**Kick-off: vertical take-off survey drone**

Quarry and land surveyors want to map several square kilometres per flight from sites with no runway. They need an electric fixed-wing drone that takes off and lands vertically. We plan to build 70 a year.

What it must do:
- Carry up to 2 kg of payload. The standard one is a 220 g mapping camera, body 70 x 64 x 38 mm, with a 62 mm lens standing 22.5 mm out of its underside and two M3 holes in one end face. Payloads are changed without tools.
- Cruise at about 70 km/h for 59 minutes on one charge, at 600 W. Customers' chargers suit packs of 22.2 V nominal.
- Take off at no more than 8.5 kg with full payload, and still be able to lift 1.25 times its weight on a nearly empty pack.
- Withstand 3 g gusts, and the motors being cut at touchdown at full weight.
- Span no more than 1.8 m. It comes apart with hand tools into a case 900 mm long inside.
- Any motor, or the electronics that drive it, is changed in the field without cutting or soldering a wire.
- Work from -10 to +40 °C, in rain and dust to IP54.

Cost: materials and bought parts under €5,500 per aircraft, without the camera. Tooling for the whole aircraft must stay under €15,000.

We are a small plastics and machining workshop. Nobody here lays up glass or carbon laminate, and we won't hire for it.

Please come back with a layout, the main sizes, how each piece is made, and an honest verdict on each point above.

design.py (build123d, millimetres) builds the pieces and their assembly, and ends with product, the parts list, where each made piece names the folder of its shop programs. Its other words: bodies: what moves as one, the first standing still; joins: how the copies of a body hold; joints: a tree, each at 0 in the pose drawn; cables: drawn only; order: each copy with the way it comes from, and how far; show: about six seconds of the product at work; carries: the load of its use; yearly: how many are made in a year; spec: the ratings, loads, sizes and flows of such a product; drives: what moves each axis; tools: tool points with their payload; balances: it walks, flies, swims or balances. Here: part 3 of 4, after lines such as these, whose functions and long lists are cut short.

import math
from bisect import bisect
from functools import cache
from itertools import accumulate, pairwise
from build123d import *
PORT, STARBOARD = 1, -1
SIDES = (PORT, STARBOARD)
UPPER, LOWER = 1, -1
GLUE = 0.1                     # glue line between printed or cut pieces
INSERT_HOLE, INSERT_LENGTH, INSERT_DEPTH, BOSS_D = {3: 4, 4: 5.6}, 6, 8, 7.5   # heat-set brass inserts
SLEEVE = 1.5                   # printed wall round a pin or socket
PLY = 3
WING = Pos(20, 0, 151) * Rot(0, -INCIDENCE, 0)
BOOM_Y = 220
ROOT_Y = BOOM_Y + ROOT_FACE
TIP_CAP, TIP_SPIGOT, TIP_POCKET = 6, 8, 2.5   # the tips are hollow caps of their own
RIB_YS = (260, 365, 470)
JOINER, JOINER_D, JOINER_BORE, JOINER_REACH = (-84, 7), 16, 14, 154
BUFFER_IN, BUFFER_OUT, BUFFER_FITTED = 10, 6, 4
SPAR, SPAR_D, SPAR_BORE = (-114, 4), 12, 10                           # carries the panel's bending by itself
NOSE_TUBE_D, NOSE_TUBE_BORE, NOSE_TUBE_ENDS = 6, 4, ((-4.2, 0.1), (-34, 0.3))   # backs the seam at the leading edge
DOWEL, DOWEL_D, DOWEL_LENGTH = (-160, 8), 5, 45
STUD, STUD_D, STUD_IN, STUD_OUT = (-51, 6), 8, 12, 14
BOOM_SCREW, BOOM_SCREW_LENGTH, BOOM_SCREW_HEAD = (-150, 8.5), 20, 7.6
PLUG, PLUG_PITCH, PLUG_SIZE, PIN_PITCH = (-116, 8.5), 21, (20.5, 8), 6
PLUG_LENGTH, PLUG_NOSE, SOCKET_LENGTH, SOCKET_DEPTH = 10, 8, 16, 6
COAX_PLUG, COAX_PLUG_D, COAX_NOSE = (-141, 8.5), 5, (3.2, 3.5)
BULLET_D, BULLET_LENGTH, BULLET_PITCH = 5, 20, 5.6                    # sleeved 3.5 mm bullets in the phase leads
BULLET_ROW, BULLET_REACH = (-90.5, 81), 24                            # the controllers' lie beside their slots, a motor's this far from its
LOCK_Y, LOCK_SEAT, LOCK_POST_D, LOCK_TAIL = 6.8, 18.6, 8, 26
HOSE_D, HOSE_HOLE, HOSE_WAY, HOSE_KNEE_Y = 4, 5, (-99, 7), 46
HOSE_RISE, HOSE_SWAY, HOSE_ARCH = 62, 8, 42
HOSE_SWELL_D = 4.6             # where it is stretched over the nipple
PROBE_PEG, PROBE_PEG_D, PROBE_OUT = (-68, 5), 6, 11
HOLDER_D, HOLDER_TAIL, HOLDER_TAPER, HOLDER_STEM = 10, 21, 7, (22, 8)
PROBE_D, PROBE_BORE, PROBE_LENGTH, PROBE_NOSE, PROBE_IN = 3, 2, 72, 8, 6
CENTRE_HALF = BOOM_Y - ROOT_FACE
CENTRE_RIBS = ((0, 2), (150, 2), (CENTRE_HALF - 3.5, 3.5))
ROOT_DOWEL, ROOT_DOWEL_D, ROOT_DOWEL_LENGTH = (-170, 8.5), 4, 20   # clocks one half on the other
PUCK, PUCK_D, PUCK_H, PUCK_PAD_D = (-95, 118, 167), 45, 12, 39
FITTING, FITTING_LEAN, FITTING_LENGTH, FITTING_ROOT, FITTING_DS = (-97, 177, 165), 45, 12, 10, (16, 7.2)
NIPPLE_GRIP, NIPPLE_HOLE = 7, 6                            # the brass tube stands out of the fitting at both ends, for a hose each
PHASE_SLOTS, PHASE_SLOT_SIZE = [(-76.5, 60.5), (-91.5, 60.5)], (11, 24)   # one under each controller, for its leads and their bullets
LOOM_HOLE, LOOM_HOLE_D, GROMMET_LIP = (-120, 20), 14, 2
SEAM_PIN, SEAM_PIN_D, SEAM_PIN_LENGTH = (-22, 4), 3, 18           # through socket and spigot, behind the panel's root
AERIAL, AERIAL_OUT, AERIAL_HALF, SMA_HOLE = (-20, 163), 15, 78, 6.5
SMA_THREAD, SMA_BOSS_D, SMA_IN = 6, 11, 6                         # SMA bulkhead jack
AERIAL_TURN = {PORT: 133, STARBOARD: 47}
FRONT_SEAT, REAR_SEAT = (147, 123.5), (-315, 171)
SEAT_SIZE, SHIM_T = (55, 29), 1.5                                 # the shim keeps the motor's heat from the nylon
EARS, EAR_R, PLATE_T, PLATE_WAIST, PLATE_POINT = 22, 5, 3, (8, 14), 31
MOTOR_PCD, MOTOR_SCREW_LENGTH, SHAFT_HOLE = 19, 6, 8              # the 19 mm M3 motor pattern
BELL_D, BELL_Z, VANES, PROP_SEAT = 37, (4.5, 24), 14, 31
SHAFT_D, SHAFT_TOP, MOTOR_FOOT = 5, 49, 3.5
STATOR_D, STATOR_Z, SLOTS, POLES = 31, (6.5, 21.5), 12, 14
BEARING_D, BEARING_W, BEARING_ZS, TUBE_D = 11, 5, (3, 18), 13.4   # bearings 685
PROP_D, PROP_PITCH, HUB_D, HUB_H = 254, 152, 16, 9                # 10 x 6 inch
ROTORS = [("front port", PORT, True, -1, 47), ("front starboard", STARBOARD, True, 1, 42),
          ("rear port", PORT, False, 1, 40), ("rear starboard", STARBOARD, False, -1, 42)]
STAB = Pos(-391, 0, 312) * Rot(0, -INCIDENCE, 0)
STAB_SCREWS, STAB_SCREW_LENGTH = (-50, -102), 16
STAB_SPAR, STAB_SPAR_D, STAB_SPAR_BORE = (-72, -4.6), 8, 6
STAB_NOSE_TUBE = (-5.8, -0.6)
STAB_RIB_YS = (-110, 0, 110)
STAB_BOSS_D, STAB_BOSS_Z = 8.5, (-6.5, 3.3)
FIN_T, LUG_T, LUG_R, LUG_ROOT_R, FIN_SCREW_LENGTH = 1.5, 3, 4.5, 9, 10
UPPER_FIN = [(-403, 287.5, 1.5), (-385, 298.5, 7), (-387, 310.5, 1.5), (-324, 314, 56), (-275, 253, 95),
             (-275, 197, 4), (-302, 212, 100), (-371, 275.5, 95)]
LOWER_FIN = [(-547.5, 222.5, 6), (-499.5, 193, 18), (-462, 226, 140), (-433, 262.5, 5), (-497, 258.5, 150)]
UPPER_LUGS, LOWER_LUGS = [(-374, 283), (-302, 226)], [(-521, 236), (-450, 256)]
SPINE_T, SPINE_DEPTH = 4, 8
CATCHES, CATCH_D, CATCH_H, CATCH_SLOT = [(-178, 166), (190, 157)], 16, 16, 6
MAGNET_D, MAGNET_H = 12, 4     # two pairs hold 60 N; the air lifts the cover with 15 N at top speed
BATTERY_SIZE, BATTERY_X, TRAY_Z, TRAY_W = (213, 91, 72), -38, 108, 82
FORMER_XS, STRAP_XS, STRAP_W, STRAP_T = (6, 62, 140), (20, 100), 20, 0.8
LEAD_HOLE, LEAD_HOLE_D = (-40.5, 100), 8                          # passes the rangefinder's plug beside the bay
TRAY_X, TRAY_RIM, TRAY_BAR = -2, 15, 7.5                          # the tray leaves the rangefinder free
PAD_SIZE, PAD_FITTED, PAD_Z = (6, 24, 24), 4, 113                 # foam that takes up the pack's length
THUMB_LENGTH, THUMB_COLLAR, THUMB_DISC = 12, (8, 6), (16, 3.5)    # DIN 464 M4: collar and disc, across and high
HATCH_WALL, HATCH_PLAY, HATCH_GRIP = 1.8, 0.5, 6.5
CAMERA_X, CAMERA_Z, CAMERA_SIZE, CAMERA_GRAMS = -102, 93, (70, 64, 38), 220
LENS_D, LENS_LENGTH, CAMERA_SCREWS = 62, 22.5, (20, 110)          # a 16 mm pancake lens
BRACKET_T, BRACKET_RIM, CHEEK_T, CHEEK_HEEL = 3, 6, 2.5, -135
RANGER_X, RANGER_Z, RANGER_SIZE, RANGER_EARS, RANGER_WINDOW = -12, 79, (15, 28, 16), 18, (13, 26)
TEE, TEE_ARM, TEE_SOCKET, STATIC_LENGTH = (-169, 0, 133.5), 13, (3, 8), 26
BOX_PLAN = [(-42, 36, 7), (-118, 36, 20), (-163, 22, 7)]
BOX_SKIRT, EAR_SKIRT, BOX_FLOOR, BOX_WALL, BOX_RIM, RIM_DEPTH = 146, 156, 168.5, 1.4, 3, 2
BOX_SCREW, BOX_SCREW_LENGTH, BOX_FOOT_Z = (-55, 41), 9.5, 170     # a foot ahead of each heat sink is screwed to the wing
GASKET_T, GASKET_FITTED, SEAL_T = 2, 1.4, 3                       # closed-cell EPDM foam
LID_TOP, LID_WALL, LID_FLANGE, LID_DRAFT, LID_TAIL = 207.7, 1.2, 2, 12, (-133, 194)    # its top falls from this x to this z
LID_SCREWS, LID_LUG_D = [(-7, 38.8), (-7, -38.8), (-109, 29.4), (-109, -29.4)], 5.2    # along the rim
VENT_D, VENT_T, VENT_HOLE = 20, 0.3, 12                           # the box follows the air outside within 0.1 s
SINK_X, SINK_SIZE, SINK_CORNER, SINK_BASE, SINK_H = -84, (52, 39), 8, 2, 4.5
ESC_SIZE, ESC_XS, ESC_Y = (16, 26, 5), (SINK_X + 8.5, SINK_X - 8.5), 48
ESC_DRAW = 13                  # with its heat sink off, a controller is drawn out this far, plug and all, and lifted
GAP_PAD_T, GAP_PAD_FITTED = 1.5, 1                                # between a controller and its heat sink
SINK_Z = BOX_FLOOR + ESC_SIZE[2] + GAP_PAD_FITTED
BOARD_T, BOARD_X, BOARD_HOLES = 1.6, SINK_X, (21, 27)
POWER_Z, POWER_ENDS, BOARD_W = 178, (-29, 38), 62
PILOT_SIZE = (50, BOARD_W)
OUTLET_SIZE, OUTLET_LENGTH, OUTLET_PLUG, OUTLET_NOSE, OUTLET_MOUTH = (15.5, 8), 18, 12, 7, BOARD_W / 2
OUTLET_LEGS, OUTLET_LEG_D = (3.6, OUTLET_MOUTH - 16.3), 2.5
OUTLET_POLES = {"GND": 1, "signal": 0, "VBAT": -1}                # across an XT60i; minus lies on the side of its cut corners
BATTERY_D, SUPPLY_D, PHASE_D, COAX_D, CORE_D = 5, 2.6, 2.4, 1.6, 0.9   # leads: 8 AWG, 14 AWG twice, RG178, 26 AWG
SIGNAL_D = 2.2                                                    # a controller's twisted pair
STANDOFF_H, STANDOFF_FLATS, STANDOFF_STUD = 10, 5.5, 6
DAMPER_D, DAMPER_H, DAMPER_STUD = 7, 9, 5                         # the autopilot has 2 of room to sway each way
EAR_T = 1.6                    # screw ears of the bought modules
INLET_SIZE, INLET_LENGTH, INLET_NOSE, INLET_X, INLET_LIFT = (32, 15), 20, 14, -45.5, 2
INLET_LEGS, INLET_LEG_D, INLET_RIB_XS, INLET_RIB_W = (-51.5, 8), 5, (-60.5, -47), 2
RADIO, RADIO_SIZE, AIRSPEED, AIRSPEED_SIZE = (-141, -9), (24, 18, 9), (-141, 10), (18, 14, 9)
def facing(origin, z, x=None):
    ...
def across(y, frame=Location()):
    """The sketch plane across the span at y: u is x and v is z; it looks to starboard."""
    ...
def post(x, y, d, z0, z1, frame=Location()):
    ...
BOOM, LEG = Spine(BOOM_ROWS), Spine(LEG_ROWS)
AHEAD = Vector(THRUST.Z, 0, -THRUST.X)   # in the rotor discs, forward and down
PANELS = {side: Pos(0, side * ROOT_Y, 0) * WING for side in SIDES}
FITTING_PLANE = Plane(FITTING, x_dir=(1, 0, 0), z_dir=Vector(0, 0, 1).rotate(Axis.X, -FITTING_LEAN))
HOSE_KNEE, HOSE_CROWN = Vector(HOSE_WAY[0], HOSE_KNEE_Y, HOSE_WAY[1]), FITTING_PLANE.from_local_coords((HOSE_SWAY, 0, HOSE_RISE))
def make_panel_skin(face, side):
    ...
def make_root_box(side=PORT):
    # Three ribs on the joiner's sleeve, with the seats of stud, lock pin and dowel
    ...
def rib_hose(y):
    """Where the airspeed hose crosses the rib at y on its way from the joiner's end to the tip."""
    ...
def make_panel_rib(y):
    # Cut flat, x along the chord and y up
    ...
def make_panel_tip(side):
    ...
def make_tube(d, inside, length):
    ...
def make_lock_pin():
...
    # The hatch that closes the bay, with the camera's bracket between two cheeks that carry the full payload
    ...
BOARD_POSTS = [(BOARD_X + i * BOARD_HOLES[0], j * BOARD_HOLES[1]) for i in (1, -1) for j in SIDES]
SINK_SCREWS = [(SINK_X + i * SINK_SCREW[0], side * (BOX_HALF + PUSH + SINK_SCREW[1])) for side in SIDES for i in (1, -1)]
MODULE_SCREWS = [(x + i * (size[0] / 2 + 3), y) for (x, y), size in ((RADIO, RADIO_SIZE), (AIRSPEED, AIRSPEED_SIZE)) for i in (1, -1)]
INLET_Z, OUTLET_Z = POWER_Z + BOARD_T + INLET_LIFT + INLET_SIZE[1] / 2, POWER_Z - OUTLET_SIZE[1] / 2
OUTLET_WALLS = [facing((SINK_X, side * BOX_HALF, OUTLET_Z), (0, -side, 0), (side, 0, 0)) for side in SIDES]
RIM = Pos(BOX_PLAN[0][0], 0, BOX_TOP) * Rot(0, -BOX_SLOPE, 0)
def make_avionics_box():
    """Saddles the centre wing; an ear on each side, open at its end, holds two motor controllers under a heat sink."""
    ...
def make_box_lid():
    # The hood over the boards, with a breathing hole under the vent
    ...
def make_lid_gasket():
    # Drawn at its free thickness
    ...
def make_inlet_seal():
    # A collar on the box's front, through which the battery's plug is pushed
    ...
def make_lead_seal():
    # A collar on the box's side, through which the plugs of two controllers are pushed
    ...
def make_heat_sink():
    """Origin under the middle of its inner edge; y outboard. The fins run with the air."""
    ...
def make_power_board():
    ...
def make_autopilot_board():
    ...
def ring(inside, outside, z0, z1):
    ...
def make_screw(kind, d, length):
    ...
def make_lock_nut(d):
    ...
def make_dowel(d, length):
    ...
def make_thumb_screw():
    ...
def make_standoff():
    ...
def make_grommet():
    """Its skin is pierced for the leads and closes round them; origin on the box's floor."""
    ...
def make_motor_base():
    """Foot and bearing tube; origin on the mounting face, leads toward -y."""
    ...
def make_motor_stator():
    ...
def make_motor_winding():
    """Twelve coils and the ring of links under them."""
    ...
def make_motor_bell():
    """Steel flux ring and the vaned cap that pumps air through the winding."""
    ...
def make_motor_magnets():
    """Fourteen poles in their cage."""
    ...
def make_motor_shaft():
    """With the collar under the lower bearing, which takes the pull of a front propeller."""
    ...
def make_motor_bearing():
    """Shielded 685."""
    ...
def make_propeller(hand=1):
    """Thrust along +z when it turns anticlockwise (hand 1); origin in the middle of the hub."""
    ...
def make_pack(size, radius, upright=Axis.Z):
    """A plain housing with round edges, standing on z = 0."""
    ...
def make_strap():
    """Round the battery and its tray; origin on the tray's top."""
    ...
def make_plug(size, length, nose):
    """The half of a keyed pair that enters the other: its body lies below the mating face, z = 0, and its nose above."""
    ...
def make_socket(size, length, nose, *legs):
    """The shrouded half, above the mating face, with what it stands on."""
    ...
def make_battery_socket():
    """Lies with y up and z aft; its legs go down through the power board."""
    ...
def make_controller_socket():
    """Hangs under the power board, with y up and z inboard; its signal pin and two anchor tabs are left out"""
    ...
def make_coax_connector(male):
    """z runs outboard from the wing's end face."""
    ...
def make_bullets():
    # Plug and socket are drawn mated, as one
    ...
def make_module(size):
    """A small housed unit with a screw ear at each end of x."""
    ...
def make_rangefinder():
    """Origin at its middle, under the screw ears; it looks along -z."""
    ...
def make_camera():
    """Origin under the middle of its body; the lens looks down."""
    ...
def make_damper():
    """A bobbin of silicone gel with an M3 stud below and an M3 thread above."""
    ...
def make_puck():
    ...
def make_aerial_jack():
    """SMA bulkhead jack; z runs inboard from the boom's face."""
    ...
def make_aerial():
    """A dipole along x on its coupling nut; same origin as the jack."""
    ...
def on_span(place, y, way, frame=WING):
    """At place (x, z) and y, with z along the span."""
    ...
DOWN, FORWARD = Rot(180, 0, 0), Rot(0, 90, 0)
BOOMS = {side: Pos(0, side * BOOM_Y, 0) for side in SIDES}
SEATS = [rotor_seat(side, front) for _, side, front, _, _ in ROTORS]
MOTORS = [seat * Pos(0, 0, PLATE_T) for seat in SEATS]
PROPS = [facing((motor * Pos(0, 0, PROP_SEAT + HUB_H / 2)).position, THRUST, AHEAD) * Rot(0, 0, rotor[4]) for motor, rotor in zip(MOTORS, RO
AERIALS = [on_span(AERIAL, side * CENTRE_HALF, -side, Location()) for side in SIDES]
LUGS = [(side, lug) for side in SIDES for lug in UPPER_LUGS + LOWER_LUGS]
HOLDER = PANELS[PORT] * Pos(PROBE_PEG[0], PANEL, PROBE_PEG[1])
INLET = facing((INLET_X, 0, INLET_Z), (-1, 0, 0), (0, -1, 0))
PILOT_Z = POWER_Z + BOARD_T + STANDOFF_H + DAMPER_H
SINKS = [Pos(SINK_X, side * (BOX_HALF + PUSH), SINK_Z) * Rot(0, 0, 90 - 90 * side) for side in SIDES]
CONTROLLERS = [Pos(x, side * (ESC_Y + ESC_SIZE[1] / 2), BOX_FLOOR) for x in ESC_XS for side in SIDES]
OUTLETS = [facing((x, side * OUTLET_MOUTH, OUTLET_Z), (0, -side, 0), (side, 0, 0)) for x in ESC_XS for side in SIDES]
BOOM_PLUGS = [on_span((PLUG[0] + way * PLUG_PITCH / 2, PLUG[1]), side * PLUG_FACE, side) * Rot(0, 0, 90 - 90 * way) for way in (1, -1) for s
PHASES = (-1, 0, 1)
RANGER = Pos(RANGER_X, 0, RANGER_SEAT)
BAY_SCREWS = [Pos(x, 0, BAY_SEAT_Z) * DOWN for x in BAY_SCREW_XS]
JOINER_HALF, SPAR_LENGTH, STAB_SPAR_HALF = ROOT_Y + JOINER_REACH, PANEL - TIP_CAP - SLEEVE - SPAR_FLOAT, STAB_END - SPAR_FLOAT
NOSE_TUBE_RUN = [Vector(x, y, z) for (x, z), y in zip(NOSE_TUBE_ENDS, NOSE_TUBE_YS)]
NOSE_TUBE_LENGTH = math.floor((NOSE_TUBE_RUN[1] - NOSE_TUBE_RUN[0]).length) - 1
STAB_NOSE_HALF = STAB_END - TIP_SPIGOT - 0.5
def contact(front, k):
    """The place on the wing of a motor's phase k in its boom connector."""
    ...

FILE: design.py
def wing_bullet(front, side, k):
    """Six in a row, just outboard of the controllers' slots."""
    way, (x, y) = (1 if front else -1), BULLET_ROW
    return facing((x + way * (1.5 - k) * BULLET_PITCH, side * y, (WING * Pos(contact(front, k)[0], 0, PLUG[1])).position.Z), (0, side, 0), (1, 0, 0))


@cache
def bullet_station(front):
    """How far along the boom a motor's bullets lie, on the body's side of its well."""
    return BOOM.nearest(FRONT_SEAT if front else REAR_SEAT) + (BULLET_REACH if front else -BULLET_REACH)


def boom_bullet(front, side, k):
    """One above the other, with z toward the motor."""
    cut = BOOM.plane(bullet_station(front))
    return BOOMS[side] * facing(cut.from_local_coords((k * BULLET_PITCH, 0)), -cut.z_dir if front else cut.z_dir, cut.x_dir)


def nose_tube_place(side):
    start, end = (Vector(p.X, side * p.Y, p.Z) for p in NOSE_TUBE_RUN)
    return PANELS[side] * facing(start, end - start) * Pos(0, 0, 0.5)


if __name__ == "__main__":
    ribs = [make_panel_rib(y) for y in RIB_YS]
    formers = [make_former(x) for x in FORMER_XS]
    spar, nose_tube = make_tube(SPAR_D, SPAR_BORE, SPAR_LENGTH), make_tube(NOSE_TUBE_D, NOSE_TUBE_BORE, NOSE_TUBE_LENGTH)

    lock_pin, stud, dowel = make_lock_pin(), make_stud(), make_dowel(DOWEL_D, DOWEL_LENGTH)
    stab_rib, stab_mount, boom_front, foot = make_stab_rib(), make_stab_mount(), make_boom_front(), make_foot()
    upper_fin, lower_fin = make_fin(UPPER_FIN, UPPER_LUGS), make_fin(LOWER_FIN, LOWER_LUGS)
    plate, base, stator, winding = make_motor_plate(), make_motor_base(), make_motor_stator(), make_motor_winding()
    bell, magnets, shaft, bearing = make_motor_bell(), make_motor_magnets(), make_motor_shaft(), make_motor_bearing()
    plug, socket = make_plug(PLUG_SIZE, PLUG_LENGTH, PLUG_NOSE), make_socket(PLUG_SIZE, SOCKET_LENGTH, PLUG_NOSE)
    coax_plug, coax_socket, jack, aerial = make_coax_connector(True), make_coax_connector(False), make_aerial_jack(), make_aerial()
    controller_plug, controller_socket, bullets = make_plug(OUTLET_SIZE, OUTLET_PLUG, OUTLET_NOSE), make_controller_socket(), make_bullets()
    sink, controller, gap_pad = make_heat_sink(), make_pack(ESC_SIZE, 1.5), make_pack((*ESC_SIZE[:2], GAP_PAD_T), 1.5)
    lead_seal, grommet, standoff, damper = make_lead_seal(), make_grommet(), make_standoff(), make_damper()
    shim, strap, catch, thumb_screw = make_seat_shim(), make_strap(), make_catch(), make_thumb_screw()
    insert3, insert4, magnet = *(ring(d, hole, -INSERT_LENGTH, 0) for d, hole in INSERT_HOLE.items()), post(0, 0, MAGNET_D, 0, MAGNET_H)
    buffer, hose_end = post(0, 0, JOINER_BORE - GLUE, -BUFFER_IN, BUFFER_OUT), ring(PROBE_D, HOSE_SWELL_D, 0, NIPPLE_GRIP)
    washer, prop_nut, fin_nut = ring(5.3, 10, 0, 1), make_lock_nut(5), make_lock_nut(3)
    motor_screw, plate_screw = make_screw("ISO10642", 3, MOTOR_SCREW_LENGTH), make_screw("ISO4762", 3, 10)
    fin_screw, stab_screw = make_screw("ISO7380", 3, FIN_SCREW_LENGTH), make_screw("ISO10642", 3, STAB_SCREW_LENGTH)
    boom_screw, board_screw = make_screw("ISO4762", 4, BOOM_SCREW_LENGTH), make_screw("ISO7380", 3, 6)
    camera_screw, tapping, box_screw = make_screw("ISO7380", 3, 8), make_screw("TAPPING", 2.2, 6.5), make_screw("TAPPING", 2.2, BOX_SCREW_LENGTH)
    static_tube, seam_pin = make_tube(PROBE_D, PROBE_BORE, STATIC_LENGTH), make_dowel(SEAM_PIN_D, SEAM_PIN_LENGTH)

    assembly = Compound(children=[
        make_hull(),  # Hull-1
        make_keel_frame(),  # Keel frame-1
        *[port.offset(-STATIC_LENGTH).location * static_tube for port in STATIC_PORTS],  # Static port
        Plane.YZ.offset(FORMER_XS[0]).location * formers[0],  # Rear former-1
        Plane.YZ.offset(FORMER_XS[1]).location * formers[1],  # Middle former-1
        Plane.YZ.offset(FORMER_XS[2]).location * formers[2],  # Front former-1
        Pos(TRAY_X, 0, TRAY_Z - PLY) * make_tray(),  # Battery tray-1
        make_nose_block(),  # Nose block-1
        Pos(BATTERY_STOP - PAD_SIZE[0] / 2, 0, PAD_Z) * make_pack(PAD_SIZE, 2, Axis.X),  # Battery pad-1
        Pos(BATTERY_X + BATTERY_SIZE[0] / 2, 0, TRAY_Z) * make_pack(BATTERY_SIZE, 5, None),  # Battery-1
        *[Pos(x, 0, TRAY_Z) * strap for x in STRAP_XS],  # Battery strap
        INLET * make_plug(INLET_SIZE, INLET_LENGTH, INLET_NOSE),  # Battery plug-1
        RANGER * make_rangefinder(),  # Rangefinder-1
        *[RANGER * Pos(0, side * RANGER_EARS, EAR_T) * tapping for side in SIDES],  # Rangefinder screw
        make_payload_carrier(),  # Payload carrier-1
        Pos(CAMERA_X, 0, CAMERA_Z) * make_camera(),  # Camera-1
        *[Pos(CAMERA_X + CAMERA_SIZE[0] / 2 + BRACKET_T, side * CAMERA_SCREWS[0], CAMERA_SCREWS[1]) * FORWARD * camera_screw for side in SIDES],  # Camera screw
        *[place * insert4 for place in BAY_SCREWS],  # Bay insert
        *[place * Pos(0, 0, HATCH_GRIP) * thumb_screw for place in BAY_SCREWS],  # Bay screw
        make_centre_wing(PORT),  # Centre wing port-1
        make_centre_wing(STARBOARD),  # Centre wing starboard-1
        on_span(ROOT_DOWEL, -ROOT_DOWEL_LENGTH / 2, 1) * make_dowel(ROOT_DOWEL_D, ROOT_DOWEL_LENGTH),  # Root dowel-1
        on_span(JOINER, -JOINER_HALF, 1) * make_tube(JOINER_D, JOINER_BORE, 2 * JOINER_HALF),  # Joiner-1
        *[on_span(JOINER, side * JOINER_HALF, side) * buffer for side in SIDES],  # Joiner buffer
        *[on_span(BOOM_SCREW, side * CENTRE_HALF, side) * insert4 for side in SIDES],  # Wing insert
        *[place * plug for place in BOOM_PLUGS],  # Boom plug
        *[on_span(COAX_PLUG, side * CENTRE_HALF, side) * coax_plug for side in SIDES],  # Aerial plug
        *[wing_bullet(front, side, k) * bullets for _, side, front, _, _ in ROTORS for k in PHASES],  # Controller bullets
        Pos(*PUCK) * make_puck(),  # Satellite receiver-1
        make_hose_fitting(),  # Hose fitting-1
        FITTING_PLANE.offset(-NIPPLE_GRIP).location * make_tube(PROBE_D, PROBE_BORE, NIPPLE_LENGTH),  # Hose nipple-1
        *[FITTING_PLANE.offset(start).location * hose_end for start in (FITTING_LENGTH, -NIPPLE_GRIP)],  # Hose end
        make_avionics_box(),  # Avionics box-1
        *[Pos(BOX_SCREW[0], side * BOX_SCREW[1], BOX_FOOT_Z) * box_screw for side in SIDES],  # Box screw
        *[Pos(LOOM_HOLE[0], side * LOOM_HOLE[1], BOX_FLOOR) * grommet for side in SIDES],  # Loom grommet
        *[place * controller for place in CONTROLLERS],  # Motor controller
        *[place * Pos(0, 0, ESC_SIZE[2]) * gap_pad for place in CONTROLLERS],  # Thermal pad
        *[wall * Pos(0, 0, -SEAL_T) * lead_seal for wall in OUTLET_WALLS],  # Lead seal
        *[place * controller_plug for place in OUTLETS],  # Controller plug
        *[place * controller_socket for place in OUTLETS],  # Controller socket
        *[place * sink for place in SINKS],  # Heat sink
        *[Pos(x, y, SINK_Z + SINK_BASE) * tapping for x, y in SINK_SCREWS],  # Sink screw
        *[Pos(x, y, POWER_Z) * insert3 for x, y in BOARD_POSTS],  # Board insert
        Pos(BOARD_X, 0, POWER_Z) * make_power_board(),  # Power board-1
        INLET * make_battery_socket(),  # Battery socket-1
        *[Pos(x, y, POWER_Z + BOARD_T) * standoff for x, y in BOARD_POSTS],  # Standoff
        *[Pos(x, y, PILOT_Z - DAMPER_H) * damper for x, y in BOARD_POSTS],  # Damper
        Pos(BOARD_X, 0, PILOT_Z) * make_autopilot_board(),  # Autopilot board-1
        *[Pos(x, y, PILOT_Z + BOARD_T) * board_screw for x, y in BOARD_POSTS],  # Board screw
        Pos(*RADIO, BOX_FLOOR) * make_module(RADIO_SIZE),  # Radio modem-1
        Pos(*AIRSPEED, BOX_FLOOR) * make_module(AIRSPEED_SIZE),  # Airspeed sensor-1
        *[Pos(x, y, BOX_FLOOR + EAR_T) * tapping for x, y in MODULE_SCREWS],  # Module screw
        RIM * make_lid_gasket(),  # Lid gasket-1
        make_box_lid(),  # Box lid-1
        Pos(BOARD_X, 0, LID_TOP) * post(0, 0, VENT_D, 0, VENT_T),  # Membrane vent-1
        INLET * Pos(0, 0, INLET_X - BOX_PLAN[0][0] - SEAL_T) * make_inlet_seal(),  # Inlet seal-1
        *[RIM * Pos(x, y, GASKET_FITTED + LID_FLANGE) * tapping for x, y in LID_SCREWS],  # Lid screw
        *[Pos(x, 0, z - MAGNET_H) * magnet for x, z in CATCHES],  # Body magnet
        make_cover(PORT),  # Cover port-1
        make_cover(STARBOARD),  # Cover starboard-1
        across(SPINE_T / 2).location * make_cover_spine(),  # Cover spine-1
        *[Pos(x, 0, z) * catch for x, z in CATCHES],  # Cover catch
        *[Pos(x, 0, z) * magnet for x, z in CATCHES],  # Cover magnet
        *[BOOMS[side] * boom_front for side in SIDES],  # Boom front
        BOOMS[PORT] * make_boom_middle(PORT),  # Boom middle port-1
        BOOMS[STARBOARD] * make_boom_middle(STARBOARD),  # Boom middle starboard-1
        BOOMS[PORT] * make_boom_tail(PORT),  # Boom tail port-1
        BOOMS[STARBOARD] * make_boom_tail(STARBOARD),  # Boom tail starboard-1
        *[on_span(SEAM_PIN, side * (ROOT_Y - 1), -side) * seam_pin for side in SIDES],  # Seam pin
        *[BOOMS[side] * leg.plane(0).location * foot for leg in (BOOM, LEG) for side in SIDES],  # Foot
        *[on_span(STUD, side * ROOT_Y, side) * stud for side in SIDES],  # Wing stud
        *[on_span(DOWEL, side * (BOOM_Y - DOWEL_LENGTH / 2 + 2), side) * dowel for side in SIDES],  # Incidence dowel
        *[place * socket for place in BOOM_PLUGS],  # Boom socket
        *[on_span(COAX_PLUG, side * CENTRE_HALF, side) * coax_socket for side in SIDES],  # Aerial socket
        *[boom_bullet(front, side, k) * bullets for _, side, front, _, _ in ROTORS for k in PHASES],  # Motor bullets
        *[on_span(BOOM_SCREW, side * (CENTRE_HALF + BOOM_SCREW_LENGTH - INSERT_LENGTH), side) * boom_screw for side in SIDES],  # Boom screw
        *[place * jack for place in AERIALS],  # Aerial jack
        *[place * Rot(0, 0, side * AERIAL_TURN[side]) * aerial for place, side in zip(AERIALS, SIDES)],  # Aerial
        *[across(side * BOOM_Y + FIN_T / 2).location * upper_fin for side in SIDES],  # Upper fin
        *[across(side * BOOM_Y + FIN_T / 2).location * lower_fin for side in SIDES],  # Lower fin
        *[on_span(lug, side * (BOOM_Y + FIN_T / 2 + LUG_T), side, Location()) * fin_screw for side, lug in LUGS],  # Fin screw
        *[on_span(lug, side * (BOOM_Y - FIN_T / 2), -side, Location()) * fin_nut for side, lug in LUGS],  # Fin nut
        *[seat * Pos(x, 0, -SHIM_T) * insert3 for seat in SEATS for x in (EARS, -EARS)],  # Seat insert
        *[seat * Pos(0, 0, -SHIM_T) * shim for seat in SEATS],  # Seat shim
        *[seat * plate for seat in SEATS],  # Motor plate
        *[motor * Pos(x, 0, 0) * plate_screw for motor in MOTORS for x in (EARS, -EARS)],  # Plate screw
        *[seat * Pos(*hole) * DOWN * motor_screw for seat in SEATS for hole in MOTOR_HOLES],  # Motor screw
        *[motor * base for motor in MOTORS],  # Motor base
        *[motor * stator for motor in MOTORS],  # Motor stator
        *[motor * winding for motor in MOTORS],  # Motor winding
        *[motor * Pos(0, 0, z) * bearing for motor in MOTORS for z in BEARING_ZS],  # Motor bearing
        *[motor * shaft for motor in MOTORS],  # Motor shaft
        *[motor * bell for motor in MOTORS],  # Motor bell
        *[motor * magnets for motor in MOTORS],  # Motor magnets
        *[place * make_propeller(1) for place, rotor in zip(PROPS, ROTORS) if rotor[3] > 0],  # Propeller CCW
        *[place * make_propeller(-1) for place, rotor in zip(PROPS, ROTORS) if rotor[3] < 0],  # Propeller CW
        *[motor * Pos(0, 0, PROP_SEAT + HUB_H) * washer for motor in MOTORS],  # Propeller washer
        *[motor * Pos(0, 0, PROP_SEAT + HUB_H + 1) * prop_nut for motor in MOTORS],  # Propeller nut
        STAB * make_stab_skin(UPPER),  # Stabiliser upper skin-1
        STAB * make_stab_skin(LOWER),  # Stabiliser lower skin-1
        on_span(STAB_SPAR, -STAB_SPAR_HALF, 1, STAB) * make_tube(STAB_SPAR_D, STAB_SPAR_BORE, 2 * STAB_SPAR_HALF),  # Stabiliser spar-1
        on_span(STAB_NOSE_TUBE, -STAB_NOSE_HALF, 1, STAB) * make_tube(NOSE_TUBE_D, NOSE_TUBE_BORE, 2 * STAB_NOSE_HALF),  # Stabiliser nose tube-1
        *[across(y + PLY / 2, STAB).location * stab_rib for y in STAB_RIB_YS],  # Stabiliser rib
        *[BOOMS[side] * STAB * stab_mount for side in SIDES],  # Stabiliser mount
        STAB * make_stab_tip(PORT),  # Stabiliser tip port-1
        STAB * make_stab_tip(STARBOARD),  # Stabiliser tip starboard-1
        *[STAB * Pos(x, y, STAB_BOSS_Z[0]) * insert3 for x, y, _ in STAB_HOLES],  # Saddle insert
        *[STAB * Pos(x, y, STAB_BOSS_Z[1]) * stab_screw for x, y, _ in STAB_HOLES],  # Stabiliser screw
        PANELS[PORT] * make_panel_skin(UPPER, PORT),  # Upper skin port-1
        PANELS[PORT] * make_panel_skin(LOWER, PORT),  # Lower skin port-1
        PANELS[STARBOARD] * make_panel_skin(UPPER, STARBOARD),  # Upper skin starboard-1
        PANELS[STARBOARD] * make_panel_skin(LOWER, STARBOARD),  # Lower skin starboard-1
        PANELS[PORT] * make_root_box(PORT),  # Root box port-1
        PANELS[STARBOARD] * make_root_box(STARBOARD),  # Root box starboard-1
        PANELS[PORT] * make_panel_tip(PORT),  # Wing tip port-1
        PANELS[STARBOARD] * make_panel_tip(STARBOARD),  # Wing tip starboard-1
        *[on_span(SPAR, side * SLEEVE, side, PANELS[side]) * spar for side in SIDES],  # Wing spar
        *[nose_tube_place(side) * nose_tube for side in SIDES],  # Nose tube
        *[across(side * RIB_YS[0] + PLY / 2, PANELS[side]).location * ribs[0] for side in SIDES],  # Inner rib
        *[across(side * RIB_YS[1] + PLY / 2, PANELS[side]).location * ribs[1] for side in SIDES],  # Middle rib
        *[across(side * RIB_YS[2] + PLY / 2, PANELS[side]).location * ribs[2] for side in SIDES],  # Outer rib
        *[PANELS[side] * Pos(STUD[0], side * LOCK_Y, LOCK_SEAT) * lock_pin for side in SIDES],  # Lock pin
        HOLDER * make_probe_holder(),  # Probe holder-1
        HOLDER * Pos(-HOLDER_TAIL, PROBE_OUT, 0) * FORWARD * DOWN * tapping,  # Probe screw-1
        HOLDER * Pos(PROBE_NOSE - PROBE_IN, PROBE_OUT, 0) * FORWARD * make_tube(PROBE_D, PROBE_BORE, PROBE_LENGTH),  # Pitot tube-1
    ])


# ======== Leads and the airspeed hose

BEND = 3.4                     # bend radius, in diameters
WIRE_PITCH, CORE_PITCH, HOSE_COLOUR = 2.7, 1.25, "#ebe6d6"
PORTS = {"satellite": 17.5, "airspeed": 6, "radio": -6, "rangefinder": -17.5}   # y of the sockets on top of the autopilot
LINK_PORT, PAYLOAD_PORT, SOCKET_Z = 4, -15.3, 2.1
AERIAL_PORTS = {PORT: (-132, -3), STARBOARD: (-138, -14)}   # on the radio
LOW_RUN, MID_RUN, HIGH_RUN, RUN_YS = 147.5, 153.5, 158.3, (68, 105, 140, 165)   # heights at which leads lie in the centre wing, and where they turn
BATTERY_LEADS, BATTERY_BOW = (85, 12), (72, 197)
RANGER_WAY = (138, -8)         # height under the wing, y of its socket
PAYLOAD_WAY = (133.7, -156, 90, 120)   # height over the camera, x of the drop, foot of the loop, height of the camera's socket
HOSE_PITCH = 7                 # of the ram and static hoses, in the grommet and on the sensor
PHASE_ROOT, BIGHT = (6, 3), 31   # where a controller's phase leads leave its underside: from the heat sink's middle, from its end; depth of their slack in the wing
# The place that the phase wires pass in a boom after its socket: near (x, z), so far above and outboard of its middle
FRONT_RUN, REAR_RUN = ((-30, 160), 10, 2.5), ((-150, 147), 13, 2)
# Their slack lies in waves: how far from the motor's bullets, and the part of the room above (+) or below (-) the boom's middle
FRONT_SLACK = [(100, 0.6), (72, -1), (57.5, -1), (57.5, 1), (39, 1), (39, -1), (25, -0.9)]
REAR_SLACK = [(91, 1), (91, -1), (70, -1), (70, 1), (55, 1), (42, 0)]
SLACK_ROOM, SLACK_PITCH, FRONT_CREST, REAR_CREST, WELL_SLOPE, LEADS_Y = 2.4, 3.1, 17, 12, 0.6, -11


def lead(d, finish, *corners, radii=()):
    """Straight runs, bent round each corner; radii are those of the first bends, where they aren't the least."""
    corners = [Vector(corner) for corner in corners]
    ways = [(b - a).normalized() for a, b in pairwise(corners)]
    through = [(corners[0], ways[0])]
    for corner, (before, after), radius in zip(corners[1:], pairwise(ways), [*radii, *[BEND * d] * len(ways)]):
        half = math.radians(before.get_angle(after)) / 2
        reach, rise = max(radius * math.tan(half), 0.7 * d), radius * (1 / math.cos(half) - 1)
        crown = [(corner + (after - before).normalized() * rise, (before + after).normalized())] if half > 0.3 else []
        through += [(corner - before * reach, before), *crown, (corner + after * reach, after)]
    through.append((corners[-1], ways[-1]))
    return {"d": d, "finish": f"{finish} rubber", "through": [["airframe", list(at), list(way)] for at, way in through]}


def cores(count):
    """Of a JST GH lead: each core's place across the plug, and its colour."""
    return [(((count - 1) / 2 - k) * CORE_PITCH, {0: "red", count - 1: "black"}.get(k, "white")) for k in range(count)]


def loom(count, *corners):
    """A flat lead, whose cores lie side by side along y where they leave the socket."""
    corners = [Vector(corner) for corner in corners]
    ways = [(b - a).normalized() for a, b in pairwise(corners)]
    leads = []
    for dy, finish in cores(count):
        run = [corners[0] + (0, dy, 0)]
        for corner, before, after in zip(corners[1:], ways, [*ways[1:], ways[-1]]):
            run.append(run[-1] + before * ((corner - run[-1]).dot(before + after) / before.dot(before + after)))
        leads.append(lead(CORE_D, finish, *run))
    return leads


def spot(frame, x, y, z):
    return (frame * Pos(x, y, z)).position


def pin(place, y):
    """At a place on the wing."""
    return spot(WING, place[0], y, place[1])


def pilot_socket(name, back=0.0):
    return BOARD_X - PILOT_SIZE[0] / 2 - back, PORTS[name], PILOT_Z + BOARD_T + SOCKET_Z


def power_socket(y, back=0.0):
    return BOARD_X + POWER_ENDS[0] - back, y, POWER_Z + BOARD_T + SOCKET_Z


def down_from(name, back, z):
    """Aft out of one of the autopilot's sockets, then straight down to z."""
    return pilot_socket(name), pilot_socket(name, back), (*pilot_socket(name, back)[:2], z)


def link_lead():
    """From the power board up to the socket under the autopilot, in a bow that lets it sway."""
    (x, y, low), high = power_socket(LINK_PORT, 6), PILOT_Z - SOCKET_Z
    return loom(13, power_socket(LINK_PORT), (x, y, low), (x, y, high), (BOARD_X - PILOT_SIZE[0] / 2, y, high))


def controller_leads(x, side):
    """Supply and signal, from the plug's cap to the controller; red is plus."""
    wires = {"VBAT": (SUPPLY_D, "red"), "GND": (SUPPLY_D, "black"), "signal": (SIGNAL_D, "white")}
    ends = (OUTLET_MOUTH + OUTLET_PLUG, OUTLET_Z), (ESC_Y, BOX_FLOOR + ESC_SIZE[2] / 2)
    return [lead(*wires[pole], *((x + side * way * OUTLET_LEGS[0], side * y, z) for y, z in ends)) for pole, way in OUTLET_POLES.items()]


def bight(front, side, k):
    """From a controller's bullets to the boom plug. Six bights lie one inside the other; each gives 47, and 26 bring the bullets out of their slot."""
    start, goal = spot(wing_bullet(front, side, k), 0, 0, BULLET_LENGTH / 2), pin(contact(front, k), side * (PLUG_FACE - PLUG_LENGTH))
    turn, layer = BEND * PHASE_D + 0.3, k + 1 if front else 4 - k
    middle, half = BULLET_ROW[1] + BULLET_LENGTH / 2 + 2 * turn + 5 * WIRE_PITCH, turn + layer * WIRE_PITCH
    apex, out, back = (start.X + goal.X) / 2 - BIGHT, side * (middle - half), side * (middle + half)
    return [start, *((x, y, start.Z) for x, y in ((start.X, out), (apex, out), (apex, back), (goal.X, back))), goal]


def waves(front, side, k):
    """A phase wire's slack in the boom: it gives 50 or more, and 40 bring the motor's bullets out of the well."""
    corners = []
    for far, part in FRONT_SLACK if front else REAR_SLACK:
        s = bullet_station(front) + (far if front else -far)
        _, _, deep, _, _, wall = BOOM.at(s)
        corners.append(BOOM.plane(s).from_local_coords((part * (deep - wall - SLACK_ROOM), side * (BOOM_Y - k * SLACK_PITCH))))
    return corners


def phase_leads(front, side):
    """Three wires each from the controller to its bullets, on to the boom plug, from the socket to the motor's bullets, and on to the winding."""
    way, motor, end = (1 if front else -1), SEATS[2 * (not front) + (side == STARBOARD)], BULLET_LENGTH / 2
    root, (near, up, out) = side * (ESC_Y + PHASE_ROOT[1]), FRONT_RUN if front else REAR_RUN
    back, bay = CENTRE_HALF + SOCKET_DEPTH, side * (CENTRE_HALF + SOCKET_DEPTH + BEND * PHASE_D + 0.3)
    leads = []
    for k, finish in zip(PHASES, ("red", "yellow", "blue")):
        place, stack, inner, outer = contact(front, k), k * WIRE_PITCH, wing_bullet(front, side, k), boom_bullet(front, side, k)
        x, rise = SINK_X + way * (PHASE_ROOT[0] - stack), stack + (FRONT_CREST if front else REAR_CREST)
        crest = pin(place, bay) + Vector(way * rise * (0.7 if front else 1), 0, rise)
        run = BOOM.plane(BOOM.nearest(near)).from_local_coords((up + stack, side * (BOOM_Y + out - stack)))
        floor = spot(outer, 0, 0, BULLET_REACH - way * stack) - Vector(0, side * WELL_SLOPE * way * stack)
        well = [spot(motor, 0, LEADS_Y, depth) - AHEAD * stack for depth in (-PHASE_D, PLATE_T + STATOR_Z[0] - 2.2)]
        leads += [lead(PHASE_D, finish, *corners) for corners in (
            [(x, root, BOX_FLOOR), (x, root, inner.position.Z), spot(inner, 0, 0, -end - 3), spot(inner, 0, 0, -end)],
            bight(front, side, k),
            [pin(place, side * back), pin(place, bay), crest, run, *waves(front, side, k), spot(outer, 0, 0, -end - 5), spot(outer, 0, 0, -end)],
            [spot(outer, 0, 0, end), floor, *well])]
    return leads


def aerial_leads(side):
    """From the radio to the aerial's plug, under the phase wires, and from its socket to the aerial's jack."""
    port, top, bay = AERIAL_PORTS[side], BOX_FLOOR + RADIO_SIZE[2], side * (BOOM_Y + 1.2)
    drop, plug = (LOOM_HOLE[0] - 4.5, side * LOOM_HOLE[1]), pin(COAX_PLUG, side * (PLUG_FACE - PLUG_LENGTH))
    return [lead(COAX_D, "brown", (*port, top), (*port, top + 6), (*drop, top + 6), (*drop, LOW_RUN), (plug.X, side * RUN_YS[2], LOW_RUN),
                 pin(COAX_PLUG, side * RUN_YS[3]), plug),
            lead(COAX_D, "brown", pin(COAX_PLUG, side * (CENTRE_HALF + SOCKET_DEPTH)), pin(COAX_PLUG, bay), pin(COAX_PLUG, bay) + Vector(8, 0, 16),
                 (AERIAL[0], bay, AERIAL[1]), (AERIAL[0], side * (CENTRE_HALF + SMA_IN), AERIAL[1]))]


def rangefinder_lead(over, y):
    """Along the hull's side, clear of the bay."""
    (beside, under), (*socket, low) = LEAD_HOLE, down_from("rangefinder", 12.5, over)
    return loom(4, *socket, low, (low[0], beside, over), (low[0], beside, under), (RANGER_X, beside, under), (RANGER_X, y, under),
                (RANGER_X, y, RANGER_Z + RANGER_SIZE[2]))


def sensor_arch(way):
    """Up through the port grommet and down on the sensor: the ram hose (1) outboard of the static one (-1)."""
    rise, port = ((x, y + way * HOSE_PITCH / 2) for x, y in ((LOOM_HOLE[0] - 1, LOOM_HOLE[1]), (AIRSPEED[0] - AIRSPEED_SIZE[0] / 3, AIRSPEED[1])))
    top = BOX_FLOOR + AIRSPEED_SIZE[2]
    crown = top + BEND * HOSE_D + 0.5
    return (*rise, MID_RUN if way > 0 else TEE[2]), (*rise, crown), (*port, crown), (*port, top)

def airspeed_hoses():
    """Ram air from the probe along the port panel and over the boom to the nipple, and from there to the sensor; static air from the tee to the sensor."""
    panel, least, ram = PANELS[PORT], BEND * HOSE_D, sensor_arch(1)
    ribs = [spot(panel, rib_hose(y)[0], y, rib_hose(y)[1]) for y in (RIB_YS[-1], RIB_YS[0])]
    mouth, heel, root = (FITTING_PLANE.offset(along).origin for along in (FITTING_LENGTH + NIPPLE_GRIP, -NIPPLE_GRIP, -NIPPLE_GRIP - 8))
    return [lead(HOSE_D, HOSE_COLOUR, spot(HOLDER, 0, -TIP_CAP, 0), *ribs, spot(panel, *HOSE_KNEE), HOSE_CROWN, mouth, radii=(least, least, least, HOSE_ARCH)),
            lead(HOSE_D, HOSE_COLOUR, heel, root, (FITTING[0] - 1, sum(CENTRE_RIBS[1]), HIGH_RUN), (ram[0][0] + 3, RUN_YS[1], HIGH_RUN), (ram[0][0], RUN_YS[0], MID_RUN), *ram),
            lead(HOSE_D, HOSE_COLOUR, *(Vector(TEE) + (ahead, 0, 0) for ahead in (TEE_SOCKET[0], TEE_SOCKET[1] + HOSE_D)), *sensor_arch(-1))]


def payload_lead(over, back, low, port):
    """Hangs in a loop behind the camera, so that the payload can be drawn out and unplugged."""
    (x, y, z), face = power_socket(PAYLOAD_PORT, 5.5), CAMERA_X - CAMERA_SIZE[0] / 2
    run = [(x, BOX_FLOOR + 2), (x, over), (back, over), (back, low), (face - 7, low), (face - 7, port), (face, port)]
    return [lead(CORE_D, finish, power_socket(y + dy), (x, y + dy, z), *((u, dy - LOOM_HOLE[1], v) for u, v in run)) for dy, finish in cores(9)]


# Rails. Battery: 22.2 V (25.2 full, 18.3 spent), 94 A at most in hover with the full payload, held to 172 A by the autopilot; 8 AWG to the QS8-S (110 A, 180 A peak),
#   which is the isolator, then a shunt of 0.1 milliohm. The pack's own protection opens on a short; the motor rail has no other fuse, since a blown one
#   would drop the aircraft. Six hybrid capacitors, 1980 uF and 28 A rms together, take the controllers' 25 A of ripple.
# Motors: each 47 A at most from its 50 A controller: XT60i plug (60 A, with the throttle signal) and 14 AWG pair from the power board;
#   three 14 AWG phases through bullets in the centre wing, the MR60 pair at the boom (60 A) and bullets in the boom.
#   The leads have slack, so that the bullets are mated and parted outside, above the controller's slot or the seat's well.
#   A controller stops its motor when the autopilot's pulses stop; the motors have no brake or encoder.
# Flight 5.4 V, 2 A, from a converter and a fuse of its own on the power board: autopilot and sensors, 0.8 A
#   (link lead, with two cores each for plus and ground; it also carries four throttle signals, volts, amps, shutter and the payload's serial pair).
# From the autopilot's sockets, 5 V and data, each from a current-limited regulator of its own: radio 0.4 A (1 A if shorted; two coaxial leads to the aerials),
#   rangefinder 0.1 A, satellite receiver 0.07 A, air data 0.01 A (0.5 A each if shorted). With any one shorted the flight rail gives 1.4 A at most, and holds.
# 3.3 V, 0.2 A, regulated on the autopilot board: processor, inertial sensor, standby barometer, flight recorder.
# Payload lead, with shutter and serial pair: battery volts behind a 2 A fuse, 36 W on a spent pack, for a gimbal or scanner; and 5 V, 1 A,
#   from a second converter and fuse, for the camera's 0.7 A. A short in the bay leaves the autopilot fed.
CABLES = [
    *(lead(BATTERY_D, finish, (BATTERY_LEADS[0], side * BATTERY_LEADS[1], TRAY_Z + BATTERY_SIZE[2]), (BATTERY_BOW[0], side * BATTERY_LEADS[1], BATTERY_BOW[1]),
           *((INLET_X + k * INLET_LENGTH, side * INLET_LEGS[1], INLET_Z) for k in (2, 1))) for side, finish in zip(SIDES, ("red", "black"))),
    *(wire for x in ESC_XS for side in SIDES for wire in controller_leads(x, side)),
    *(wire for front in (True, False) for side in SIDES for wire in phase_leads(front, side)),
    *(wire for side in SIDES for wire in aerial_leads(side)),
    *link_lead(),
    *loom(4, *down_from("radio", 25.5, BOX_FLOOR + RADIO_SIZE[2])),
    *loom(4, *down_from("airspeed", 25.5, BOX_FLOOR + AIRSPEED_SIZE[2])),
    *loom(4, *down_from("satellite", 8, HIGH_RUN), (PUCK[0], RUN_YS[1], HIGH_RUN), (*PUCK[:2], HIGH_RUN), PUCK),
    *rangefinder_lead(*RANGER_WAY),
    *payload_lead(*PAYLOAD_WAY),
    *airspeed_hoses(),
]


# ======== The product

RED, BLACK = "#d30b10 gloss paint", "#0c0c0d gloss paint"
MOTOR = "brushless outrunner motor 3115, 900 KV, 34 A for good, 64 A peak, shaft 5"
NAMES = {PORT: "port", STARBOARD: "starboard"}


def made(material, finish, *names, **more):
    return {name: {"folder": name.lower().replace(" ", "_"), "material": material, "finish": finish, **more} for name in names}


def bought(what, material, finish, grams, **more):
    return {"bought": what, "material": material, "finish": finish, "grams": grams, **more}


def thread(d, pitch, start, end, male=False):
    return {"male": male, "d": d, "pitch": pitch, "from": list(start), "to": list(end)}


def pair(name):
    return [f"{name} {side}" for side in NAMES.values()]


def copies(name, *numbers):
    return [f"{name}-{n}" for n in numbers]


def share(name, k, each):
    """The k-th lot of so many copies, counted from 1."""
    return copies(name, *range((k - 1) * each + 1, k * each + 1))


def put(what, way=(0, 0, 1), travel=40):
    return {"put": [what] if isinstance(what, str) else what, "from": list(way), "travel": travel}


def group(name, first, *more):
    return {"group": name, "steps": [{"put": [first] if isinstance(first, str) else first}, *more]}


def joined(kind, first, *others):
    return [[first, other, kind] for other in others]


def axis_of(place):
    return Plane(place).z_dir


PIECES = {
    **made("ASA", RED, *pair("Upper skin"), *pair("Lower skin"), "Stabiliser upper skin", "Stabiliser lower skin", *pair("Cover"), "Upper fin", "Lower fin"),
    **made("ASA", BLACK, "Hull"),
    **made("PA12", RED, *pair("Wing tip"), *pair("Stabiliser tip"), "Stabiliser mount"),
    **made("PA12", BLACK, "Boom front", *pair("Boom middle"), *pair("Boom tail"), *pair("Centre wing"), "Keel frame", "Payload carrier"),
    **made("PA12", "black plastic", "Avionics box", "Box lid", "Hose fitting", "Probe holder", "Nose block", "Cover catch"),
    **made("PA12", "grey plastic", *pair("Root box")),
    **made("rubber EPDM", "#f1eee2 rubber", "Foot"),
    **made("foam", "black foam", "Lid gasket", "Inlet seal", "Lead seal"),
    **made("phenolic laminate", "black plastic", "Seat shim"),
    **made("PA12", "#dcc88e plastic", "Lock pin"),
    **made("plywood", "plywood", "Inner rib", "Middle rib", "Outer rib", "Stabiliser rib",
           "Rear former", "Middle former", "Front former", "Battery tray", "Cover spine"),   # varnished
    **made("aluminium 6061-T6", "aluminium", "Motor plate", "Heat sink", "Wing stud"),
    **made("brass C260", "brass", "Pitot tube", "Hose nipple", "Static port"),
    **made("FR4", "green", "Power board", "Autopilot board"),
    "Joiner": bought(f"carbon fibre tube {JOINER_D} x {JOINER_BORE}", "carbon fibre", "black", 56),
    "Joiner buffer": bought(f"closed-cell foam cord {JOINER_BORE} x {BUFFER_IN + BUFFER_OUT}", "foam", "black foam", 0.4),
    "Wing spar": bought(f"carbon fibre tube {SPAR_D} x {SPAR_BORE}", "carbon fibre", "black", 31),
    "Stabiliser spar": bought(f"carbon fibre tube {STAB_SPAR_D} x {STAB_SPAR_BORE}", "carbon fibre", "black", 20),
    **{name: bought(f"ABS tube {NOSE_TUBE_D} x {NOSE_TUBE_BORE}", "ABS", "white plastic", 9) for name in ("Nose tube", "Stabiliser nose tube")},
    "Motor base": bought(MOTOR, "aluminium 7075", "black anodised", 7, threads=[thread(3, 0.5, (x, y, 0), (x, y, MOTOR_FOOT)) for x, y in MOTOR_HOLES]),
    "Motor stator": bought(MOTOR, "electrical steel", "#5d7a3c paint", 30),
    "Motor winding": bought(MOTOR, "copper", "copper", 23),
    "Motor bearing": bought(MOTOR, "bearing steel", "steel", 2),
    "Motor shaft": bought(MOTOR, "stainless steel", "stainless steel", 8, threads=[thread(SHAFT_D, 0.8, (0, 0, PROP_SEAT + 5), (0, 0, SHAFT_TOP), True)]),
    "Motor bell": bought(MOTOR, "aluminium and steel", "#1b1b1d anodised", 24),
    "Motor magnets": bought(MOTOR, "neodymium", "nickel", 18),
    "Propeller CCW": bought("propeller 10 x 6, thin electric, anticlockwise", "PA6-GF30", "#8f948c plastic", 19),
    "Propeller CW": bought("propeller 10 x 6, thin electric, clockwise", "PA6-GF30", "#8f948c plastic", 19),
    "Motor controller": bought("brushless speed controller 50 A, 6S, potted", "FR4", "black plastic", 9),
    "Thermal pad": bought(f"soft thermal gap pad {ESC_SIZE[0]} x {ESC_SIZE[1]} x {GAP_PAD_T}, 6 W/mK, tacky", "silicone", "grey rubber", 2),
    "Battery": bought("lithium-ion battery 6S 22.2 V 30 Ah with protection and thermistor", "lithium cells", "#27405e plastic", 2613),
    "Battery pad": bought("self-adhesive closed-cell foam pad 24 x 24 x 6", "foam", "black foam", 0.5),
    "Battery strap": bought("hook-and-loop strap 20 mm", "fabric", "black fabric", 5, flexible=True),
    "Battery plug": bought("QS8-S anti-spark plug, 110 A, 180 A peak", "PA6", "black plastic", 20),
    "Battery socket": bought("QS8 board socket, 110 A, 180 A peak", "PA6", "black plastic", 16),
    "Controller plug": bought("XT60i plug with signal pin and cap, 30 A, 60 A peak", "PA6", "black plastic", 4),
    "Controller socket": bought("XT60i board socket with signal pin, 30 A, 60 A peak", "PA6", "yellow plastic", 4),
    "Boom plug": bought("MR60 plug, 3 poles, 30 A, 60 A peak", "PA6", "yellow plastic", 4),
    "Boom socket": bought("MR60 socket, 3 poles, 30 A, 60 A peak", "PA6", "yellow plastic", 4),
    "Aerial plug": bought("SMP blind-mate coaxial plug", "brass", "gold", 1.5),
    "Aerial socket": bought("SMP blind-mate coaxial socket", "brass", "gold", 0.7),
    **{name: bought("3.5 mm bullet connector pair on the lead, sleeved, 60 A", "brass", "black plastic", 1.4) for name in ("Controller bullets", "Motor bullets")},
    "Hose end": bought(f"silicone hose {HOSE_D} x {PROBE_BORE}, the end that is stretched over the nipple", "silicone", f"{HOSE_COLOUR} rubber", 0.1),
    "Loom grommet": bought(f"membrane grommet for a {LOOM_HOLE_D} hole", "rubber EPDM", "black rubber", 0.5),
    "Standoff": bought(f"male-female hexagon standoff M3 x {STANDOFF_H} + {STANDOFF_STUD}", "brass", "nickel", 2,
                       threads=[thread(3, 0.5, (0, 0, 0), (0, 0, -STANDOFF_STUD), True), thread(3, 0.5, (0, 0, STANDOFF_H), (0, 0, STANDOFF_H - STANDOFF_STUD))]),
    # Four under the autopilot's 19 g swing at 46 Hz, and pass a tenth of the rotors' 160 to 235 Hz
    "Damper": bought("silicone gel damper 7 x 9, 0.4 N/mm, M3 stud and tapped hole", "silicone", "#3a6ea5 rubber", 1,
                     threads=[thread(3, 0.5, (0, 0, 0), (0, 0, -DAMPER_STUD), True), thread(3, 0.5, (0, 0, DAMPER_H), (0, 0, DAMPER_H - DAMPER_STUD))]),
    "Bay screw": bought(f"knurled thumb screw DIN 464 M4 x {THUMB_LENGTH} with nylon locking patch", "stainless steel", "stainless steel", 8.7,
                        threads=[thread(4, 0.7, (0, 0, 0), (0, 0, -THUMB_LENGTH), True)]),
    **{name: bought(f"heat-set insert M4 x {INSERT_LENGTH} for a {INSERT_HOLE[4]} hole", "brass", "brass", 0.7, threads=[thread(4, 0.7, (0, 0, 0), (0, 0, -INSERT_LENGTH))])
       for name in ("Wing insert", "Bay insert")},
    "Radio modem": bought("radio modem 868 MHz 500 mW, 5 V, two aerial ports", "FR4", "tin", 8),
    "Airspeed sensor": bought("air data module: differential and absolute pressure sensors, ram and static port, 5 V, I2C", "FR4", "white plastic", 4),
    "Membrane vent": bought(f"self-adhesive membrane vent {VENT_D}, ePTFE on a polyester backing, IP67, 15 l/min at 70 mbar", "PET", "white plastic", 0.1),
    "Rangefinder": bought("laser rangefinder 12 m, 5 V", "PC", "black plastic", 11),
    "Satellite receiver": bought("GNSS receiver with patch antenna, 5 V, self-adhesive base", "PC", "#19191b plastic", 22),
    "Aerial": bought("dipole aerial 868 MHz, SMA", "TPU", "black plastic", 5, threads=[thread(SMA_THREAD, 0.7, (0, 0, 1.5), (0, 0, 7))]),
    "Aerial jack": bought("SMA bulkhead jack", "brass", "gold", 3, threads=[thread(SMA_THREAD, 0.7, (0, 0, 1.5), (0, 0, 6.5), True)]),
    # A camera for drones has M3 holes in its sides and no tripod bush
    "Camera": bought("mapping camera 24 MP with 16 mm lens, 5 V", "aluminium and glass", "#2a2a2c paint", CAMERA_GRAMS,
                     threads=[thread(3, 0.5, *((CAMERA_SIZE[0] / 2 - deep, side * CAMERA_SCREWS[0], CAMERA_SCREWS[1] - CAMERA_Z) for deep in (0, 7)))
                              for side in SIDES]),
    "Propeller nut": {"bought": "ISO7040 M5", "finish": "blackened steel"},
    **{name: {"bought": what, **({"finish": "stainless steel"} if what.startswith("ISO") else {})} for what, names in {
        f"ISO10642 M3x{MOTOR_SCREW_LENGTH}": ["Motor screw"], "ISO4762 M3x10": ["Plate screw"], f"ISO7380 M3x{FIN_SCREW_LENGTH}": ["Fin screw"],
        "ISO7380 M3x8": ["Camera screw"], "ISO7380 M3x6": ["Board screw"], f"ISO10642 M3x{STAB_SCREW_LENGTH}": ["Stabiliser screw"],
        f"ISO4762 M4x{BOOM_SCREW_LENGTH}": ["Boom screw"], "TAPPING 2.2x6.5": ["Rangefinder screw", "Sink screw", "Module screw", "Lid screw", "Probe screw"],
        f"TAPPING 2.2x{BOX_SCREW_LENGTH}": ["Box screw"], "ISO10511 M3": ["Fin nut"], "ISO7089 M5": ["Propeller washer"],
        f"ISO2338 {SEAM_PIN_D}x{SEAM_PIN_LENGTH}": ["Seam pin"],
        f"ISO2338 {DOWEL_D}x{DOWEL_LENGTH}": ["Incidence dowel"], f"ISO2338 {ROOT_DOWEL_D}x{ROOT_DOWEL_LENGTH}": ["Root dowel"],
        f"INSERT M3x{INSERT_LENGTH}": ["Seat insert", "Board insert", "Saddle insert"],
        f"MAGNET {MAGNET_D}x{MAGNET_H}": ["Body magnet", "Cover magnet"]}.items() for name in names},
}

UP, WING_UP, STAB_UP = Vector(0, 0, 1), axis_of(WING), axis_of(STAB)
FORMERS = ["Rear former-1", "Middle former-1", "Front former-1"]
STAB_SKINS = ["Stabiliser lower skin-1", "Stabiliser upper skin-1"]
STAB_INSIDE = [*share("Stabiliser rib", 1, len(STAB_RIB_YS)), *share("Stabiliser mount", 1, 2), *(f"{tip}-1" for tip in pair("Stabiliser tip"))]
PROP_COPIES = ["Propeller CW-1", "Propeller CCW-1", "Propeller CCW-2", "Propeller CW-2"]

JOINS = [
    *joined("glue", "Hull-1", "Keel frame-1", "Nose block-1", *FORMERS),
    *joined("glue", "Battery tray-1", *FORMERS), *joined("glue", "Nose block-1", "Battery pad-1"),
    *joined("press", "Keel frame-1", *share("Bay insert", 1, 2)), *joined("glue", "Keel frame-1", *share("Static port", 1, 2)),
    *joined("tie", "Battery-1", *share("Battery strap", 1, 2)),
    *joined("press", "Avionics box-1", *share("Board insert", 1, 4)), *joined("snap", "Avionics box-1", *share("Loom grommet", 1, 2)),
    *joined("glue", "Avionics box-1", "Lid gasket-1", "Inlet seal-1", *share("Lead seal", 1, 2)), *joined("glue", "Box lid-1", "Membrane vent-1"),
    *joined("solder", "Power board-1", "Battery socket-1", *share("Controller socket", 1, 4)),
    *joined("press", "Battery socket-1", "Battery plug-1"),
    *([f"Controller socket-{n}", f"Controller plug-{n}", "press"] for n in range(1, 5)),
    *([f"Motor controller-{n}", f"Thermal pad-{n}", "glue"] for n in range(1, 5)),
    *joined("glue", "Centre wing port-1", "Centre wing starboard-1", "Satellite receiver-1", "Hose fitting-1"),
    *joined("glue", "Hose fitting-1", "Hose nipple-1"), *joined("press", "Hose nipple-1", *share("Hose end", 1, 2)),
    *joined("glue", "Joiner-1", *share("Joiner buffer", 1, 2)),
    *joined("glue", "Cover port-1", "Cover starboard-1"),
    *joined("glue", "Cover spine-1", "Cover port-1", "Cover starboard-1", *share("Cover catch", 1, 2)),
    *joined("glue", "Body magnet-1", "Avionics box-1"), *joined("glue", "Body magnet-2", "Nose block-1"),
    *joined("glue", *STAB_SKINS), *joined("glue", "Stabiliser spar-1", "Stabiliser rib-2"),
    *(join for piece in (*STAB_INSIDE, "Stabiliser nose tube-1") for join in joined("glue", piece, *STAB_SKINS)),
    *joined("glue", "Probe holder-1", "Wing tip port-1", "Pitot tube-1"),
]


def through_slot(front, side, k):
    """A controller's bullets are mated above their slot, let down through it and pushed outboard."""
    (x, y), at = PHASE_SLOTS[not front], wing_bullet(front, side, k).position
    number = 3 * (2 * (not front) + (side == STARBOARD)) + PHASES.index(k) + 1
    return {"put": [f"Controller bullets-{number}"], "path": [[0, side * y - at.Y, 0], [x - at.X, 0, 0], [0, 0, 40]]}


def through_well(n):
    """So are those of motor n at its well, the deepest pair first."""
    _, side, front, *_ = ROTORS[n - 1]
    seat, moves = Plane(SEATS[n - 1]), []
    for copy, k in zip(share("Motor bullets", n, 3), PHASES):
        at, way = boom_bullet(front, side, k).position, axis_of(boom_bullet(front, side, k))
        moves.append({"put": [copy], "path": [list(way * ((seat.origin - at).dot(seat.x_dir) / way.dot(seat.x_dir))), list(seat.z_dir * 45)]})
    return moves if front else moves[::-1]


# Screws in metal go in with threadlocker. Leads and hoses are drawn in before the piece that closes their way; the order leaves them out
ORDER = [
    {"put": ["Hull-1"]},
    group("keel", "Keel frame-1", put(share("Bay insert", 1, 2), -UP, 25)),
    put("@keel", UP, 80), *(put(f"Static port-{k}", port.z_dir, STATIC_LENGTH + 5) for k, port in enumerate(STATIC_PORTS, 1)),
    put([*FORMERS, "Nose block-1"], UP, 70), put("Battery tray-1", UP, 60), put("Body magnet-2"), put("Battery pad-1", (-1, 0, 0), 20),
    *(group(f"wing half {k}", f"Centre wing {NAMES[side]}-1", put([f"Wing insert-{k}", f"Aerial plug-{k}", *copies("Boom plug", k, k + 2)], (0, side, 0), 30))
      for k, side in enumerate(SIDES, 1)),
    group("joiner", "Joiner-1", *(put(f"Joiner buffer-{k}", (0, side, 0), 15) for k, side in enumerate(SIDES, 1))),
    group("centre wing", "@wing half 1", put("Root dowel-1", (0, -1, 0), 15), put("@wing half 2", (0, -1, 0), 15),
          put("@joiner", (0, 1, 0), CENTRE_HALF + JOINER_HALF + 10)),
    group("hose fitting", "Hose fitting-1", put("Hose nipple-1", FITTING_PLANE.z_dir, 25), put("Hose end-2", -FITTING_PLANE.z_dir, 15)),
    group("box", "Avionics box-1", put([*share("Board insert", 1, 4), *share("Loom grommet", 1, 2), "Body magnet-1"]),
          put(share("Lead seal", 1, 2), UP, 35), put("Inlet seal-1", (1, 0, 0), 10)),
    put("@centre wing"), put("@box"), put(share("Box screw", 1, 2)), put("Satellite receiver-1"), put("@hose fitting", FITTING_PLANE.z_dir, 25),
    group("power board", "Power board-1", put("Battery socket-1", UP, 10), put(share("Controller socket", 1, 4), -UP, 10)),
    put("@power board"), put(share("Standoff", 1, 4)), put(["Radio modem-1", "Airspeed sensor-1"]), put(share("Module screw", 1, 4)),
    put(share("Damper", 1, 4)), put("Autopilot board-1"), put(share("Board screw", 1, 4)), put("Lid gasket-1", axis_of(RIM)),
    group("hood", "Box lid-1", put("Membrane vent-1", UP, 10)), put("@hood"), put(share("Lid screw", 1, len(LID_SCREWS)), axis_of(RIM), 15),
    *(through_slot(front, side, k) for _, side, front, _, _ in ROTORS for k in PHASES),
    *({"put": [f"Motor controller-{n}", f"Controller plug-{n}"], "path": [[0, rotor[1] * ESC_DRAW, 0], [0, 0, 40]]} for n, rotor in enumerate(ROTORS, 1)),
    put(share("Thermal pad", 1, 4)), put(share("Heat sink", 1, 2)), put(share("Sink screw", 1, 4)),
]
